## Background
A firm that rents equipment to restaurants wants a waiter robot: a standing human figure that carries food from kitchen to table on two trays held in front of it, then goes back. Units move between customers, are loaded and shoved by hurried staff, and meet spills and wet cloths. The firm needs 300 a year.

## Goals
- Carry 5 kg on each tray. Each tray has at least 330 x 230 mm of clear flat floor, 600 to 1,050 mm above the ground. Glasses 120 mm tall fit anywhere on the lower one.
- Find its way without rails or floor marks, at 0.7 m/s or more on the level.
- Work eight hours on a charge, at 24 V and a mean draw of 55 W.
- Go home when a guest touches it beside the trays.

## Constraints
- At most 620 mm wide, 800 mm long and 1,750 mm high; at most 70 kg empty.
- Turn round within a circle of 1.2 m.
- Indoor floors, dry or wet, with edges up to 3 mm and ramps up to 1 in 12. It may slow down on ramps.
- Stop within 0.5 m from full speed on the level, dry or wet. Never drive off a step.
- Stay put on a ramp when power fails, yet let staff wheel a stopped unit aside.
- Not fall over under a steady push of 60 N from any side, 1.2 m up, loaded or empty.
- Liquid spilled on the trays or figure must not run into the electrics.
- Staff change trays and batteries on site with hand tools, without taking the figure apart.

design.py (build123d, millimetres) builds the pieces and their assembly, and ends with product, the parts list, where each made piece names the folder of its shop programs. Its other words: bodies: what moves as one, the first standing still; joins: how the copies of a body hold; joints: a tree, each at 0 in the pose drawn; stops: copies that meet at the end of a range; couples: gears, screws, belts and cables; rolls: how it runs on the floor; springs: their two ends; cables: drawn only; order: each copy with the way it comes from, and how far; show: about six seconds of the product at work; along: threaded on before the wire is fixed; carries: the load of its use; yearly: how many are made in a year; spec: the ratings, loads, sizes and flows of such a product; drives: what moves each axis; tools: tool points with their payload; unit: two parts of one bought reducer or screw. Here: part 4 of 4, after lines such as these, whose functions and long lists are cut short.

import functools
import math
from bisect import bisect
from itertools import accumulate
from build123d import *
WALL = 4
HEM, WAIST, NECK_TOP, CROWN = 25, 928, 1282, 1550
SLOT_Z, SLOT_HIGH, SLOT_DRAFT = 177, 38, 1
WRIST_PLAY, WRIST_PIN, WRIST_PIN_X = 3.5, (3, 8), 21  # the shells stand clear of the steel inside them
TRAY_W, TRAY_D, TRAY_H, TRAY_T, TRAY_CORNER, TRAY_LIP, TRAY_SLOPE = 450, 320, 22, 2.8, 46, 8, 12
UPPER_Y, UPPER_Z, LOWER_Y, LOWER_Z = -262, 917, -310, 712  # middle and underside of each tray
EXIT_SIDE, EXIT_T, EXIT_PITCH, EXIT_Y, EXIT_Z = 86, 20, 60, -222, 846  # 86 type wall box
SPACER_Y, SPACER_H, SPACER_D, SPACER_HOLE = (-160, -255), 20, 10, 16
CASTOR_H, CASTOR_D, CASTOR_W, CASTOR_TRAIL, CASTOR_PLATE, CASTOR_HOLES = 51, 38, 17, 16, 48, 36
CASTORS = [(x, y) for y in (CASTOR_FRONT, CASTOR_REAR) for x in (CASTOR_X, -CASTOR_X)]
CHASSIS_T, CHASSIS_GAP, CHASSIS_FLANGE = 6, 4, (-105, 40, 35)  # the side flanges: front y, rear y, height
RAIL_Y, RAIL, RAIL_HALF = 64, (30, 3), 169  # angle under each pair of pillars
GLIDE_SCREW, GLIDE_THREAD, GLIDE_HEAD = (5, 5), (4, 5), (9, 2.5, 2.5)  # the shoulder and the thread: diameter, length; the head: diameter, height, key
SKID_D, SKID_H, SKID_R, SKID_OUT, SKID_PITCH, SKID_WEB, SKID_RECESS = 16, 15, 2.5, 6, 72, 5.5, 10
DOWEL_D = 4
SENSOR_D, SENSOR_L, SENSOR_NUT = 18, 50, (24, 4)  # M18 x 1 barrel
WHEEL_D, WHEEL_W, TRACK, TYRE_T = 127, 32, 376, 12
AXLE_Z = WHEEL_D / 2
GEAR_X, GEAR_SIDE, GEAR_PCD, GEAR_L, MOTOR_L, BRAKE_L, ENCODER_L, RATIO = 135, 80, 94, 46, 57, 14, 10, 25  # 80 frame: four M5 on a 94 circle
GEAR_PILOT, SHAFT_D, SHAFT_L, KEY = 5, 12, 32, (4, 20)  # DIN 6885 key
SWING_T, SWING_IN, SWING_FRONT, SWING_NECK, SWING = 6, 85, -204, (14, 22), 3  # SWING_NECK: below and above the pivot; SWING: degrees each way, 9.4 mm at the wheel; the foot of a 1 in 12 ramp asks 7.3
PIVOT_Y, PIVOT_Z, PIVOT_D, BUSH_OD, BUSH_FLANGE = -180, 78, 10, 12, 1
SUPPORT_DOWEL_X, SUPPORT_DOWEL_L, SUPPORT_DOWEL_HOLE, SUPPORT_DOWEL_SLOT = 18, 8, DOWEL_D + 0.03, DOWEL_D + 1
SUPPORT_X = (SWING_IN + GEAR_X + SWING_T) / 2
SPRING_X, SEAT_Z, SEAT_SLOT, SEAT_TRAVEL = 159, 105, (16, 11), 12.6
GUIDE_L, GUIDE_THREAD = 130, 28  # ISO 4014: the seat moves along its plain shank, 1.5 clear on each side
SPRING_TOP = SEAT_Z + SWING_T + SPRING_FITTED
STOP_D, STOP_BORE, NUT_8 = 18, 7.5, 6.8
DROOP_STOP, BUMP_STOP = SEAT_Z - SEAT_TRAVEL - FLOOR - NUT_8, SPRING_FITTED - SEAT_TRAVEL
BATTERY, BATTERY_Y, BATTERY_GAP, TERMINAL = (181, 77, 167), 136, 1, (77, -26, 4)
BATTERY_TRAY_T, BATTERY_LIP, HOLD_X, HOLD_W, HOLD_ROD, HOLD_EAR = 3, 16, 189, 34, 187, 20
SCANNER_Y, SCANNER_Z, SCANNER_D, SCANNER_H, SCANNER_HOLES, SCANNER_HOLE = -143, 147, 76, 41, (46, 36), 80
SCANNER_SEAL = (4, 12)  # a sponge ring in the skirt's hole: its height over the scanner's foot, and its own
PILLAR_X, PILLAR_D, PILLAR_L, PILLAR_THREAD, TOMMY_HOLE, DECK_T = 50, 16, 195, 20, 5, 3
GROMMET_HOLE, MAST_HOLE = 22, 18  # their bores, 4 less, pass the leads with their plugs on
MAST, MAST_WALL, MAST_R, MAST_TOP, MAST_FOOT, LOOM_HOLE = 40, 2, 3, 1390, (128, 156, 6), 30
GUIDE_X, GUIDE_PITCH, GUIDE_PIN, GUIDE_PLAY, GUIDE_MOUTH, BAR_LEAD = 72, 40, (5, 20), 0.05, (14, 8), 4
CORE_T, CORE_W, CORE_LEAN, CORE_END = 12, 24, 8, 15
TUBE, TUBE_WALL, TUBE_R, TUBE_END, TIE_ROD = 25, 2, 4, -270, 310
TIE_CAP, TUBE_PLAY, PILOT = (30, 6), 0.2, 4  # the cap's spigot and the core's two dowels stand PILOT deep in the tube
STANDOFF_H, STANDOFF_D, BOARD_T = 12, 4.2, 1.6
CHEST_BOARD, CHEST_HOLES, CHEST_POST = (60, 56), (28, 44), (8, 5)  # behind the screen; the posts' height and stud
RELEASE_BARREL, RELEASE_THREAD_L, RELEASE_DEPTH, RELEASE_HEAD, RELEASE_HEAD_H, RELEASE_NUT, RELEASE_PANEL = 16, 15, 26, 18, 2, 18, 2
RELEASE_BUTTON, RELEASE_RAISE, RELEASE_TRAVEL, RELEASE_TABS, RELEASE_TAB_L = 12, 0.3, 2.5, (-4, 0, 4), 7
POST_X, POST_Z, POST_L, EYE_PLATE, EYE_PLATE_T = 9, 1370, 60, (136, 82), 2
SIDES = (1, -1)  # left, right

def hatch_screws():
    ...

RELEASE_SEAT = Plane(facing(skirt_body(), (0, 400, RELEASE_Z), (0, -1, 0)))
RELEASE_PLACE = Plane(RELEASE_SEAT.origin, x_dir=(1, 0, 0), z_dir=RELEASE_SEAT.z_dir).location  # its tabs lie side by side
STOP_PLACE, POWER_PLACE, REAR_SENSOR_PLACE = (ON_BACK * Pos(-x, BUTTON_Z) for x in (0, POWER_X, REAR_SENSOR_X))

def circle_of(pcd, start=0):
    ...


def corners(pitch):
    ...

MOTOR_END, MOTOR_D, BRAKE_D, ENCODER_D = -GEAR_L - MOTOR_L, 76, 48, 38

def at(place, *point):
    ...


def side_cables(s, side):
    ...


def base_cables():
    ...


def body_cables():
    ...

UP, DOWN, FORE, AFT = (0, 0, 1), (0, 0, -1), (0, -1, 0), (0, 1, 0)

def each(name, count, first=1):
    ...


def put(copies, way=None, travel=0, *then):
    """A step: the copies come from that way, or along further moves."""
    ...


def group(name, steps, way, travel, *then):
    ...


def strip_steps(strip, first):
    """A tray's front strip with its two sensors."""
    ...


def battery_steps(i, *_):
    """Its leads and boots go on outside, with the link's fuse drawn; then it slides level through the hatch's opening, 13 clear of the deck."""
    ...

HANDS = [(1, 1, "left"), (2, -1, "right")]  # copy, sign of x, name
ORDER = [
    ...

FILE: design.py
    put("Tray strip-1", UP, 10, (0, -260, 0)), *group("table sensors", strip_steps(2, 3), FORE, 260),
    put("Lower tray-1", FORE, 260), put(each("Tray screw", 4), UP, 40, (0, -320, 0)), *(put([f"Tray nut-{i}", f"Tray nut-{2 + i}"], DOWN, 10, (s * 120, 0, 0)) for i, s, side in HANDS),
    *group("lookouts", strip_steps(4, 1), UP, 700),
    put("Tray strip-3", UP, 10, (0, -360, 0)), put("Upper tray-1", FORE, 380), put(each("Tray screw", 4, 5), UP, 40, (0, -360, 0)),
    *(put(f"Tray nut-{4 + i}", DOWN, 7, (-s * 70, 0, 0), (0, -360, 0)) for i, s, side in HANDS), put(each("Tray nut", 2, 7), DOWN, 7, (0, -200, 0)),
    {"put": ["Scarf-1"], "in_place": "tied"},
    *(step for hand in HANDS for step in battery_steps(*hand)),
    put("Battery stop-1", AFT, 120), put(each("Battery stop screw", 2), UP, 30, (0, 120, 0)),
    put("Battery clamp-1", AFT, 160), put(each("Battery clamp nut", 2), UP, 11, (0, 160, 0)),
    *group("hatch", [put("Hatch-1"), put("Vent hood-1", AFT, 30)], AFT, 120), *(put(f"Hatch {name}-{k}", place, 120) for k, place in enumerate(hatch_screws(), 1) for name in ("washer", "wave washer", "screw"))]


# ---- The product


def made(folder, material, finish):
    return {"folder": folder, "material": material, "finish": finish}


def bought(name, material, finish, grams, threads=(), **more):
    return {"bought": name, "material": material, "finish": finish, "grams": grams, **({"threads": list(threads)} if threads else {}), **more}


def thread(d, pitch, start, end, place=Location(), male=False):
    return {"male": male, "d": d, "pitch": pitch, "from": at(place, 0, 0, start), "to": at(place, 0, 0, end)}


STEEL, STRONG, STAINLESS, SHEET_ALLOY = "mild steel S235", "structural steel S355", "stainless steel 304", "aluminium 5052-H32"
WHITE, BLACK = "white paint", "black paint"
GEARMOTOR = "brushless DC motor 24 V 60 W 3000 rpm with Hall sensors, spring-applied brake 0.16 N m 24 V 3 W, 1000 line encoder and planetary gearbox 25:1, 80 frame"
CASTOR = "swivel castor, top plate 48 x 48, 38 x 17 polyurethane on nylon, 35 kg"
WHEEL = "drive wheel 127 x 32, polyurethane on aluminium, four holes on PCD 40"
SCANNER = "laser scanner 360 degrees, 15 m, 5 V 2 W, with its own motor, USB"
STOP = "emergency stop switch M22, red 40 mm mushroom, latching, 2 NC contacts 24 V 3 A"
POWER = "latching power switch M22, flush, stainless, 24 V 5 A"
RELEASE = "panel push button 16 mm, momentary, flush, 3 A"
SOCKET = "charging socket M16 x 1 for a GX16 plug, 3 poles, 7 A"
DISPLAY, RETURN = "panel-mount touch screen 7 inch, 12 V 5 W", "touch exit button 86 x 86 in a surface box, lit, 5 V 0.2 W"
BARREL = [thread(SENSOR_D, 1, -0.6, 0.6 - SENSOR_L, male=True)]
IN_SIGHT = ["Tray screw", "Tray nut", "Bracket screw", "Return button screw"]
# Screws and studs that go into metal and have no lock nut or washer get medium thread-locker, which is kept off the plastics
STANDARD = {
    "ISO7380 M3x6": ["Scanner screw", "Board screw", "Chest board screw", "Sensor bracket screw", "Floor sensor screw", "Nut strip screw"],
    "ISO7380 M4x8": ["Speaker screw", "Screen screw", "Shoulder screw"], "DIN137 M5": ["Hem wave washer", "Hatch wave washer"],
    "ISO7380 M4x12": ["Return button screw"], "ISO7380 M4x16": ["Tray screw"], "ISO7380 M5x8": ["Skirt bracket screw", "Support screw", "Castor screw", "Stand screw", "Battery stop screw", "Skid screw"],
    "ISO7380 M5x10": ["Pole screw"], "ISO7380 M5x16": ["DIN rail screw"], "ISO7380 M5x30": ["Bracket screw"], "ISO7380 M6x10": ["Eye plate screw"],
    "ISO4762 M5x12": ["Housing screw", "Hub screw"], "ISO4762 M5x14": ["Gearhead screw", "Wheel screw", "Neck screw"], "ISO4762 M6x16": ["Core screw"],
    "ISO4762 M8x20": ["Rail screw", "Pillar screw"], "ISO4762 M8x25": ["Mast screw"],
    f"ISO2338 {DOWEL_D}x{SUPPORT_DOWEL_L}": ["Support dowel"], f"ISO2338 {DOWEL_D}x{CORE_T + PILOT}": ["Core dowel"], f"ISO2338 {WRIST_PIN[0]}x{WRIST_PIN[1]}": ["Wrist pin"],
    f"ISO2338 {GUIDE_PIN[0]}x{GUIDE_PIN[1]}": ["Core guide pin"], "ROD M8x35": ["Pillar stud"], f"ROD M6x{HOLD_ROD}": ["Battery rod"],
    "ISO7089 M3": ["Sensor bracket washer"], "ISO7089 M5": ["Neck washer"], "ISO4032 M6": ["Battery tray nut"], "ISO4032 M8": ["Guide nut"],
    "ISO10511 M4": ["Tray nut"], "ISO7040 M6": ["Battery clamp nut"], "ISO7040 M8": ["Rail nut", "Spring nut"],
    "CLINCH M5": ["DIN rail nut", "Neck nut"], "DIN6799 8": ["Pivot clip"], "BEARING 6804": ["Bearing outer ring", "Bearing inner ring"],
    f"STANDOFF M3x{STANDOFF_H}": ["Standoff"], f"INSERT M4x{WALL}": ["Shell insert", "Hem insert"]}

product = {
    "name": "Humanoid waiter robot with two trays",
    "yearly": 300,
    "pieces": {
        **{name: made(name.lower().replace(" ", "_"), material, finish) for material, finish, names in (
            ("PA6", WHITE, ["Skirt", "Torso", "Head", "Left arm", "Right arm", "Hand"]),
            ("ABS", WHITE, ["Hatch", "Vent hood"]), ("ABS", "white plastic", ["Upper tray", "Lower tray"]),
            ("PC", "black plastic", ["Visor"]), ("acrylic", "white plastic", ["Eye"]),
            (STAINLESS, "stainless steel", ["Left bracket", "Right bracket", "Tray strip", "Sensor bracket", "Floor sensor bracket"]),
            (STEEL, BLACK, ["Chassis", "Rail", "Scanner stand", "Battery tray", "Battery clamp", "Battery stop", "Mast foot", "Mast", "Post plate"]), (STRONG, BLACK, ["Shoulder bar"]),
            (STEEL, "zinc steel", ["Skirt bracket", "Pivot support", "Forearm tube", "Nut strip", "Neck flange"]),
            (STRONG, "zinc steel", ["Arm core"]), ("structural steel S355MC", "zinc steel", ["Left swing arm", "Right swing arm"]),
            ("free-cutting steel 11SMnPb30", "zinc steel", ["Pillar", "Wheel hub", "Tie cap"]), ("steel C45", "zinc steel", ["Pivot pin"]),
            ("aluminium 6061-T6", "aluminium", ["Bearing housing", "Bearing spacer"]), ("spring steel", "zinc steel", ["Suspension spring"]),
            (SHEET_ALLOY, "aluminium", ["Middle deck", "Top deck"]), (SHEET_ALLOY, BLACK, ["Eye plate"]),
            ("FR4", "green plastic", ["Main board", "Driver board", "Chest board"]), ("FR4", "black plastic", ["Eye board"])) for name in names},
        **{name: {"bought": size, **({"finish": "stainless steel"} if name in IN_SIGHT else {})} for size, names in STANDARD.items() for name in names},
        "Gearhead": bought(GEARMOTOR, "aluminium", "aluminium", 750, [thread(5, 0.8, 0, -10, p) for p in circle_of(GEAR_PCD, 45)]),
        "Gearhead output": bought(GEARMOTOR, "steel", "steel", 330, [thread(5, 0.8, SHAFT_L, SHAFT_L - 13)]),
        "Motor stator": bought(GEARMOTOR, "steel", BLACK, 750),
        "Motor rotor": bought(GEARMOTOR, "steel", "steel", 330),
        "Motor brake": bought(GEARMOTOR, "steel", "zinc steel", 140),
        "Motor encoder": bought(GEARMOTOR, "PC", "black plastic", 20),
        "Key": bought("parallel key DIN6885 A 4 x 4 x 20, steel C45", "steel C45", "steel", 2.4),
        "Hub washer": bought("large or penny washer ISO7093 M5, 15 x 1, zinc steel", "steel", "zinc steel", 1.2),
        "Spring washer": bought("large or penny washer ISO7093 M8, 24 x 2, zinc steel", "steel", "zinc steel", 6.2),
        "Guide bolt": bought(f"hexagon bolt with a plain shank, ISO 4014 M8 x {GUIDE_L}, class 8.8", "steel", "zinc steel", 56, [thread(8, 1.25, GUIDE_THREAD - GUIDE_L, -GUIDE_L, male=True)]),
        "Wheel rim": bought(WHEEL, "aluminium", "aluminium", 260),
        "Tyre": bought(WHEEL, "polyurethane", "grey rubber", 160),
        "Pivot bush": bought("flanged composite bush 10 x 12 x 7, flange 18", "steel, PTFE lined", "steel", 2.9),
        "Pivot shim": bought("shim ring 10 x 16 x 0.5, steel, DIN 988", "steel strip, cold rolled", "steel", 0.48),
        "Droop stop": bought(f"rubber tube {STOP_D} x {STOP_BORE}, 60 Shore A, cut to {DROOP_STOP:.0f}", "rubber", "black rubber", 5),
        "Bump stop": bought(f"rubber tube {STOP_D} x {STOP_BORE}, 60 Shore A, cut to {BUMP_STOP:g}", "rubber", "black rubber", 6),
        "Castor plate": bought(CASTOR, "zinc steel", "zinc steel", 46),
        "Castor fork": bought(CASTOR, "zinc steel", "zinc steel", 46),
        "Castor wheel": bought(CASTOR, "polyurethane", "grey rubber", 21),
        "Anti-tip skid": bought(f"screw-on nylon glide {SKID_D} x {SKID_H}, counterbored for M5, 100 kg", "PA6", "white plastic", 2.4),
        **dict.fromkeys(["Hem screw", "Hatch screw"], bought("low-head shoulder screw 5 x 5, M4, stainless", STAINLESS, "stainless steel", 2.4, [thread(4, 0.7, 0, -GLIDE_THREAD[1], male=True)])),
        "Hem washer": bought("large nylon washer DIN 9021 M5, 15 x 1.2", "PA6", "white plastic", 0.2),
        "Hatch washer": bought("large or penny washer ISO7093 M5, 15 x 1, stainless", STAINLESS, "stainless steel", 1.2),
        "Tie rod": bought(f"threaded rod DIN 976 M8 x {TIE_ROD}, class 8.8", "steel", "zinc steel", 100, [thread(8, 1.25, 0, -TIE_ROD, male=True)]),
        "Tie nut": bought("full-height nylon-insert lock nut ISO 7040 M8, class 8", "steel", "zinc steel", 5.5, [thread(8, 1.25, 0, 9.5)]),
        "Scanner base": bought(SCANNER, "PC-ABS", "black plastic", 110, [thread(3, 0.5, 0, 6, c) for c in corners(SCANNER_HOLES)]),
        "Scanner head": bought(SCANNER, "PC-ABS", "black plastic", 80),
        # Both seals are drawn as squeezed
        "Scanner seal": bought(f"closed-cell EPDM sponge strip {SCANNER_SEAL[1]} x 4, self-adhesive, cut to 240", "rubber", "black rubber", 1.7, flexible=True),
        "Spacer seal": bought(f"closed-cell silicone sponge sleeve 22 x {SPACER_D}, cut to {SPACER_H - 2}", "rubber", "grey rubber", 1.4, flexible=True),
        "Infrared sensor": bought("infrared proximity sensor M18 x 1, 3 to 80 cm, 5 V 0.1 W", "ABS", "black plastic", 25, BARREL),
        "Ultrasonic sensor": bought("ultrasonic distance sensor M18 x 1, 0.1 to 2 m, 60 degree cone, 5 V 0.2 W", "ABS", "black plastic", 30, BARREL),
        "Floor sensor": bought("infrared time-of-flight distance sensor, 1 to 130 cm, pulse-width output, 5 V 0.1 W", "ABS", "black plastic", 4),
        **dict.fromkeys(["Inner sensor nut", "Outer sensor nut"], bought("panel nut M18 x 1, 24 across flats", "PA6", "black plastic", 1.2, [thread(SENSOR_D, 1, 0, SENSOR_NUT[1])])),
        "Battery": bought("sealed lead-acid battery 12 V 22 Ah, 181 x 77 x 167, M5 poles", "ABS", "black plastic", 6300,
                          [thread(5, 0.8, 0, -9, Pos(s * TERMINAL[0], TERMINAL[1], BATTERY[2] + TERMINAL[2])) for s in SIDES]),
        "Ring terminal": bought("insulated ring lug for an M5 pole and 2.5 mm2 wire, 27 A", "copper, tinned", "tin", 1.6),
        "Pole washer": bought("spring lock washer M5, DIN 127 B, 5.1 x 9.2 x 1.2", "zinc steel", "zinc steel", 0.36),
        "Pole boot": bought("push-on insulating boot for a 12 mm battery pole and its lug", "rubber", "black rubber", 1.7, flexible=True),
        **{name: bought(f"rubber grommet for a {hole} mm hole, {hole} x {hole - 4}, {panel} mm panel", "rubber", "black rubber", grams, flexible=True)
           for name, hole, panel, grams in (("Deck grommet", GROMMET_HOLE, DECK_T, 2.2), ("Mast grommet", MAST_HOLE, MAST_WALL, 1.5), ("Eye grommet", MAST_HOLE, EYE_PLATE_T, 1.5),
                                            ("Skirt grommet", MAST_HOLE, WALL, 1.7), ("Chassis grommet", MAST_HOLE, CHASSIS_T, 2))},
        "Computer": bought("single-board computer, Pico-ITX, with heat sink, 12 V 8 W", "FR4", "green plastic", 160),
        "Amplifier": bought("class D audio amplifier module 12 V 5 W", "FR4", "green plastic", 25),
        "DIN rail": bought("DIN rail EN 60715 35 x 7.5, 295 long", "steel", "zinc steel", 107),
        "DIN rail end stop": bought("aluminium round spacer M5 x 10, plain, outside 10", "aluminium", "aluminium", 1.5),
        "Fuse": bought("DIN rail fuse holder with fuse 10 x 38, 20 A", "PA6", "grey plastic", 60),
        "Link fuse": bought("DIN rail fuse holder with fuse 10 x 38, 25 A", "PA6", "grey plastic", 60),
        "Control fuse": bought("DIN rail fuse terminal with fuse 5 x 20, 5 A", "PA6", "grey plastic", 20),
        "Charge fuse": bought("DIN rail fuse terminal with fuse 5 x 20, 5 A, and a blocking diode", "PA6", "grey plastic", 22),
        "Breaker": bought("DIN rail circuit breaker, 1 pole, 16 A DC", "PA6", "white plastic", 110),
        "Motor relay": bought("DIN rail relay, coil 24 V 1 W with free-wheel diode, contact 20 A DC", "PA6", "grey plastic", 110),
        "Inrush limiter": bought("DIN rail inrush current limiter, NTC 1 ohm, 20 A", "PA6", "grey plastic", 40),
        "Battery guard": bought("DIN rail low-voltage disconnect for 24 V lead-acid, off at 22 V, 10 A", "PC", "grey plastic", 90),
        "Terminal blocks": bought("DIN rail terminal blocks 6 mm2, 41 A, two bridged pairs", "PA6", "grey plastic", 70),
        "Converter 12 V": bought("DIN rail DC-DC converter 24 V to 12 V 5 A, common minus", "PC", "grey plastic", 215),
        "Converter 5 V": bought("DIN rail DC-DC converter 24 V to 5 V 3 A, common minus", "PC", "grey plastic", 120),
        "Charging socket": bought(SOCKET, "zinc alloy, nickel plated", "nickel", 12.2, [thread(16, 1, 0, 11.5, male=True)]),
        "Charging socket nut": bought(SOCKET, "brass, nickel plated", "nickel", 1.4, [thread(16, 1, 0, 2)]),
        "Charging socket cap": bought("rubber dust cap for a GX16 socket", "rubber", "black rubber", 1.2, flexible=True),
        "Speaker": bought("flush-mount loudspeaker 88 mm with grille, splash-proof, 8 ohm 5 W", "ABS", "black plastic", 160),
        "Microphone": bought("electret microphone capsule 9.7 x 4.5", "aluminium", "aluminium", 0.8),
        "Screen case": bought(DISPLAY, "ABS", "black plastic", 380),
        "Screen glass": bought(DISPLAY, "glass", "dark grey plastic", 67),
        "Emergency stop body": bought(STOP, "PA6", "yellow plastic", 14, [thread(22, 1.5, -13, -0.5, male=True)]),
        "Emergency stop head": bought(STOP, "PA6", "red plastic", 14),
        "Emergency stop nut": bought(STOP, "PA6", "grey plastic", 4, [thread(22, 1.5, 0, 6)]),
        "Emergency stop contacts": bought(STOP, "PA6", "grey plastic", 28),
        "Power switch body": bought(POWER, STAINLESS, "stainless steel", 28.8, [thread(22, 1, 0, -16, male=True)]),
        "Power switch button": bought(POWER, STAINLESS, "stainless steel", 4.8),
        "Power switch nut": bought(POWER, "nickel brass", "nickel", 5, [thread(22, 1, 0, 3)]),
        "Brake release body": bought(RELEASE, STAINLESS, "stainless steel", 13.7, [thread(RELEASE_BARREL, 1, 0, -RELEASE_THREAD_L, male=True)]),
        "Brake release button": bought(RELEASE, STAINLESS, "stainless steel", 2.3),
        "Brake release nut": bought(RELEASE, "nickel brass", "nickel", 2.4, [thread(RELEASE_BARREL, 1, -RELEASE_PANEL, -RELEASE_PANEL - 3)]),
        "Return button case": bought(RETURN, "ABS", "silver paint", 90, [thread(4, 0.7, 0, 10, Pos(s * EXIT_PITCH / 2, 0)) for s in SIDES]),
        "Return button glass": bought(RETURN, "glass", "black plastic", 32),
        "Head post": bought("male-female hexagon standoff M6 x 60 + 10, 10 across flats, brass", "brass", "brass", 44, [thread(6, 1, -1.5, -10, male=True), thread(6, 1, POST_L, POST_L - 12)]),
        "Chest board post": bought("male-female hexagon standoff M3 x 8 + 5, 5.5 across flats, brass", "brass", "brass", 1.6,
                                   [thread(3, 0.5, 0, -CHEST_POST[1], male=True), thread(3, 0.5, CHEST_POST[0], CHEST_POST[0] - 6)]),
        "Bracket spacer": bought("aluminium round spacer M5 x 20, plain, outside 10", "aluminium", "aluminium", 3.1),
        "Scarf": bought("neck scarf, polyester cloth 500 x 500, rolled to a band", "fabric", "#e2a3a3 fabric", 30, flexible=True)},
    "bodies": {
        "frame": [],
        **{f"{side} swing": [f"{side.title()} swing arm-1", f"Gearhead-{i}", f"Motor stator-{i}", f"Motor brake-{i}", f"Motor encoder-{i}", f"Bearing housing-{i}", f"Bearing spacer-{i}",
                             *each("Pivot bush", 2, 2 * i - 1), *each("Pivot shim", 2, 2 * i - 1), *each("Bearing outer ring", 2, 2 * i - 1), *each("Gearhead screw", 4, 4 * i - 3),
                             *each("Housing screw", 4, 4 * i - 3)] for i, s, side in HANDS},
        **{f"{side} wheel": [*(f"{name}-{i}" for name in ("Gearhead output", "Key", "Wheel hub", "Hub washer", "Hub screw", "Wheel rim", "Tyre")),
                             *each("Bearing inner ring", 2, 2 * i - 1), *each("Wheel screw", 4, 4 * i - 3)] for i, s, side in HANDS},
        **{f"{side} rotor": [f"Motor rotor-{i}"] for i, s, side in HANDS},
        **{f"castor {part} {k}": [f"Castor {part}-{k}"] for k in range(1, 5) for part in ("fork", "wheel")},
        "scanner head": ["Scanner head-1"], "stop head": ["Emergency stop head-1"], "power button": ["Power switch button-1"], "release button": ["Brake release button-1"]},
    "joins": [
        ["Mast-1", "Mast foot-1", "weld"], ["Shoulder bar-1", "Mast-1", "weld"], ["Post plate-1", "Mast-1", "weld"],  # MIG fillets
        ["Scarf-1", "Torso-1", "tie"],
        # With the trays off and the core and post screws out, the bust lifts off the mast. To reach the drives, the mast's foot is unbolted through the hatch,
        # the hem and the scanner are unscrewed, and mast and shells rise 500
        *([a, b, "glue"] for a, b in (("Left arm-1", "Torso-1"), ("Right arm-1", "Torso-1"), ("Hand-1", "Left arm-1"), ("Hand-2", "Right arm-1"))),
        *([copy, f"{side.title()} arm-1", "glue"] for i, s, side in HANDS for copy in each("Wrist pin", 2, 2 * i - 1)),
        ["Visor-1", "Head-1", "glue"],  # double-sided tape, which peels off to reach the eye boards
        ["Vent hood-1", "Hatch-1", "glue"],
        *([a, b, "glue"] for a, b in (("Eye-1", "Visor-1"), ("Eye-2", "Visor-1"), ("Microphone-1", "Eye plate-1"), ("Screen glass-1", "Screen case-1"))),
        *([copy, f"Wheel hub-{i}", "glue"] for i in (1, 2) for copy in each("Bearing inner ring", 2, 2 * i - 1)),  # retaining compound
        *([copy, f"Bearing housing-{i}", "glue"] for i in (1, 2) for copy in each("Bearing outer ring", 2, 2 * i - 1)),
        *([copy, host, "snap"] for host, copies in (("Middle deck-1", each("Deck grommet", 5)), ("Top deck-1", each("Deck grommet", 3, 6)),
                                                   ("Mast-1", each("Mast grommet", 6)), ("Eye plate-1", each("Eye grommet", 2)),
                                                   ("Chassis-1", each("Chassis grommet", 2)), ("Skirt-1", ["Skirt grommet-1"])) for copy in copies),
        # Standoffs and nuts are clinched, the knurled inserts are melted in, and the bushes and dowels are sold oversize for an H7 seat; all are drawn at their holes' size
        *([copy, host, "press"] for host, copies in (
            ("Middle deck-1", each("Standoff", 12) + each("DIN rail nut", 2)), ("Top deck-1", each("Standoff", 12, 13)), ("Eye plate-1", each("Standoff", 4, 25)),
            ("Neck flange-1", each("Neck nut", 4)), ("Skirt-1", each("Hem insert", 8) + each("Shell insert", 10)), ("Torso-1", each("Shell insert", 4, 11)),
            *((f"{side.title()} swing arm-1", each("Pivot bush", 2, 2 * i - 1)) for i, s, side in HANDS),
            ("Chassis-1", each("Support dowel", 4)), ("Charging socket-1", ["Charging socket cap-1"]),
            ("Scanner base-1", ["Scanner seal-1"]), *((f"Bracket spacer-{k}", [f"Spacer seal-{k}"]) for k in range(1, 5)),
            *((f"{side.title()} arm-1", each("Shell insert", 2, 13 + 2 * i)) for i, s, side in HANDS),
            *((f"{host}-{i}", each(name, 2, 2 * i - 1)) for host, name in (("Arm core", "Core dowel"), ("Arm core", "Core guide pin"), ("Battery", "Pole boot")) for i in (1, 2)),
            *((f"Guide bolt-{i}", [f"Droop stop-{i}", f"Bump stop-{i}"]) for i in (1, 2))) for copy in copies)],

    "joints": [
        *({"name": f"{side} suspension", "type": "hinge", "on": "frame", "moves": f"{side} swing", "at": [s * SUPPORT_X, PIVOT_Y, PIVOT_Z], "axis": [1, 0, 0],
           "range": [-SWING, SWING]} for i, s, side in HANDS),
        *({"name": f"{side} {part}", "type": "hinge", "on": f"{side} swing", "moves": f"{side} {part}", "at": [s * x, 0, AXLE_Z], "axis": [1, 0, 0]}
          for i, s, side in HANDS for part, x in (("wheel", TRACK / 2), ("rotor", GEAR_X + MOTOR_END + MOTOR_L / 2))),
        *({"name": f"castor swivel {k}", "type": "hinge", "on": "frame", "moves": f"castor fork {k}", "at": [x, y, CASTOR_H], "axis": [0, 0, 1]} for k, (x, y) in enumerate(CASTORS, 1)),
        *({"name": f"castor axle {k}", "type": "hinge", "on": f"castor fork {k}", "moves": f"castor wheel {k}", "at": [x, y + CASTOR_TRAIL, CASTOR_D / 2], "axis": [1, 0, 0]}
          for k, (x, y) in enumerate(CASTORS, 1)),
        {"name": "scan", "type": "hinge", "on": "frame", "moves": "scanner head", "at": [0, SCANNER_Y, SLOT_Z], "axis": [0, 0, 1]},
        # Both switches latch; the stop's head is turned to let go
        {"name": "emergency stop", "type": "slide", "on": "frame", "moves": "stop head", "at": at(STOP_PLACE, 0, 0, 39), "axis": [0, -1, 0], "range": [0, 5]},
        {"name": "power", "type": "slide", "on": "frame", "moves": "power button", "at": at(POWER_PLACE, 0, 0, 2.2), "axis": [0, -1, 0], "range": [0, 3]},
        {"name": "brake release", "type": "slide", "on": "frame", "moves": "release button", "at": at(RELEASE_PLACE, 0, 0, RELEASE_HEAD_H), "axis": [round(-v, 4) for v in RELEASE_SEAT.z_dir],
         "range": [0, RELEASE_TRAVEL]}],
    "stops": [{"joint": f"{side} suspension", "at": end, "between": [f"{side.title()} swing arm-1", f"{stop} stop-{i}"]}
              for i, s, side in HANDS for end, stop in ((-SWING, "Droop"), (SWING, "Bump"))],
    "springs": [{"copy": f"Suspension spring-{i}", "from": [f"{side} swing", [s * SPRING_X, RAIL_Y, SEAT_Z + SWING_T]], "to": ["frame", [s * SPRING_X, RAIL_Y, SPRING_TOP]]}
                for i, s, side in HANDS],
    "couples": [{"follows": f"{side} rotor", "drive": f"{side} wheel", "ratio": RATIO, "between": [f"Motor rotor-{i}", f"Gearhead output-{i}"], "unit": True} for i, s, side in HANDS],
    # 60 W at 3000 rpm is 0.19 N m; through 25:1 at 85% that is 4 N m at 120 rpm, or 0.8 m/s
    "drives": [*({"joint": f"{side} wheel", "by": [f"Motor stator-{i}", f"Motor rotor-{i}"], "rated": 4, "peak": 8, "speed": 720, "brake": True} for i, s, side in HANDS),
               {"joint": "scan", "by": ["Scanner base-1", "Scanner head-1"], "rated": 0.005, "peak": 0.01, "speed": 3600, "brake": False}],
    "rolls": {"along": [0, -1, 0], "wheels": [*([f"{side} wheel", f"Tyre-{i}"] for i, s, side in HANDS), *([f"castor axle {k}", f"Castor wheel-{k}"] for k in range(1, 5))]},
    "tools": [{"on": "Upper tray-1", "at": [0, UPPER_Y, UPPER_Z + TRAY_T], "payload_kg": 5}, {"on": "Lower tray-1", "at": [0, LOWER_Y, LOWER_Z + TRAY_T], "payload_kg": 5}],
    "carries": [{"on": ["Upper tray-1"], "newtons": 50}, {"on": ["Lower tray-1"], "newtons": 50}],
    # 24 V, 16 A: two 12 V 22 Ah batteries in series, with a fuse in their link, through the fuse and the breaker to the terminal blocks. All rails share their minus.
    #   The frame is tied to neither pole, so that one touch on it draws no current.
    # Charging, 29 V, 3 A: from the socket through the charge fuse to the blocks; its diode keeps the socket's pins dead. The third pin tells the main board,
    #   which then keeps the drives off.
    # 24 V drives, 14 A at peak: from the blocks through the inrush limiter and the motor relay to both driver boards (3.3 A rated and 7 A peak each), 2.5 mm2.
    #   Each driver feeds its motor's three phases (black, 3 x 1 mm2) and trips at 10 A. Its control lead returns two phase currents and the rail's voltage,
    #   by which the main board finds a welded relay before each start.
    # 24 V switched, 3 A: from the blocks through the control fuse, the power switch and the battery guard (off at 22 V) to both converters. The main board
    #   measures it: the screen shows the charge, and at 23.6 V the robot goes home.
    # 24 V run, 0.3 A: from the power switch through the emergency stop's first NC contact (yellow) to the relay's coil and, over the main board, to both brakes
    #   (red leads). The stop thus cuts the drives and lets the brakes close. Its second NC contact (blue) clears a latch on the main board, which lies in the
    #   return of coil and brakes: letting go of the stop starts nothing, and only a new start on the screen sets the latch.
    # 24 V release, 0.25 A: from the control fuse, ahead of power switch, stop and guard, through the release button (orange) to the main board. While it is held
    #   it opens both brakes and clears the latch, so that staff can wheel the robot with its drives off; diodes keep it from the relay's coil.
    # 12 V, 5 A: both computers and the amplifier. The base computer feeds and reads the scanner (USB) and commands the main board (serial);
    #   the interface computer, linked to it by Ethernet, feeds the screen and has the microphone and, through the amplifier, the loudspeaker.
    # 5 V, 3 A: the main board, which feeds and reads each motor's Hall sensors and encoder, four floor sensors and two ultrasonic sensors (grey leads), and
    #   switches both eye boards (white leads). Two looms stay in the mast and end at the chest board, where the three infrared sensors, both return buttons
    #   and the stop's second contact plug in.
    # The leads end in keyed plugs at the boards, are tied to the pillars and strips, and have a spare loop at the batteries; plugs, ties and loops aren't drawn
    "cables": [*base_cables(), *(cable for i, s, side in HANDS for cable in side_cables(s, side)), *body_cables()],
    "order": ORDER,
    "show": [{"light": True, "seconds": 0.5}, {"move": {"roll": 900, "scan": 1440}, "seconds": 2.5}, {"move": {"scan": 2160}, "seconds": 1, "steady": True},
             {"move": {"roll": 0, "scan": 3600}, "seconds": 2.5}],
    "spec": {"size": [560, 712, CROWN], "grams": 60000, "volts": 24, "watts": 55, "run_hours": 8},
}
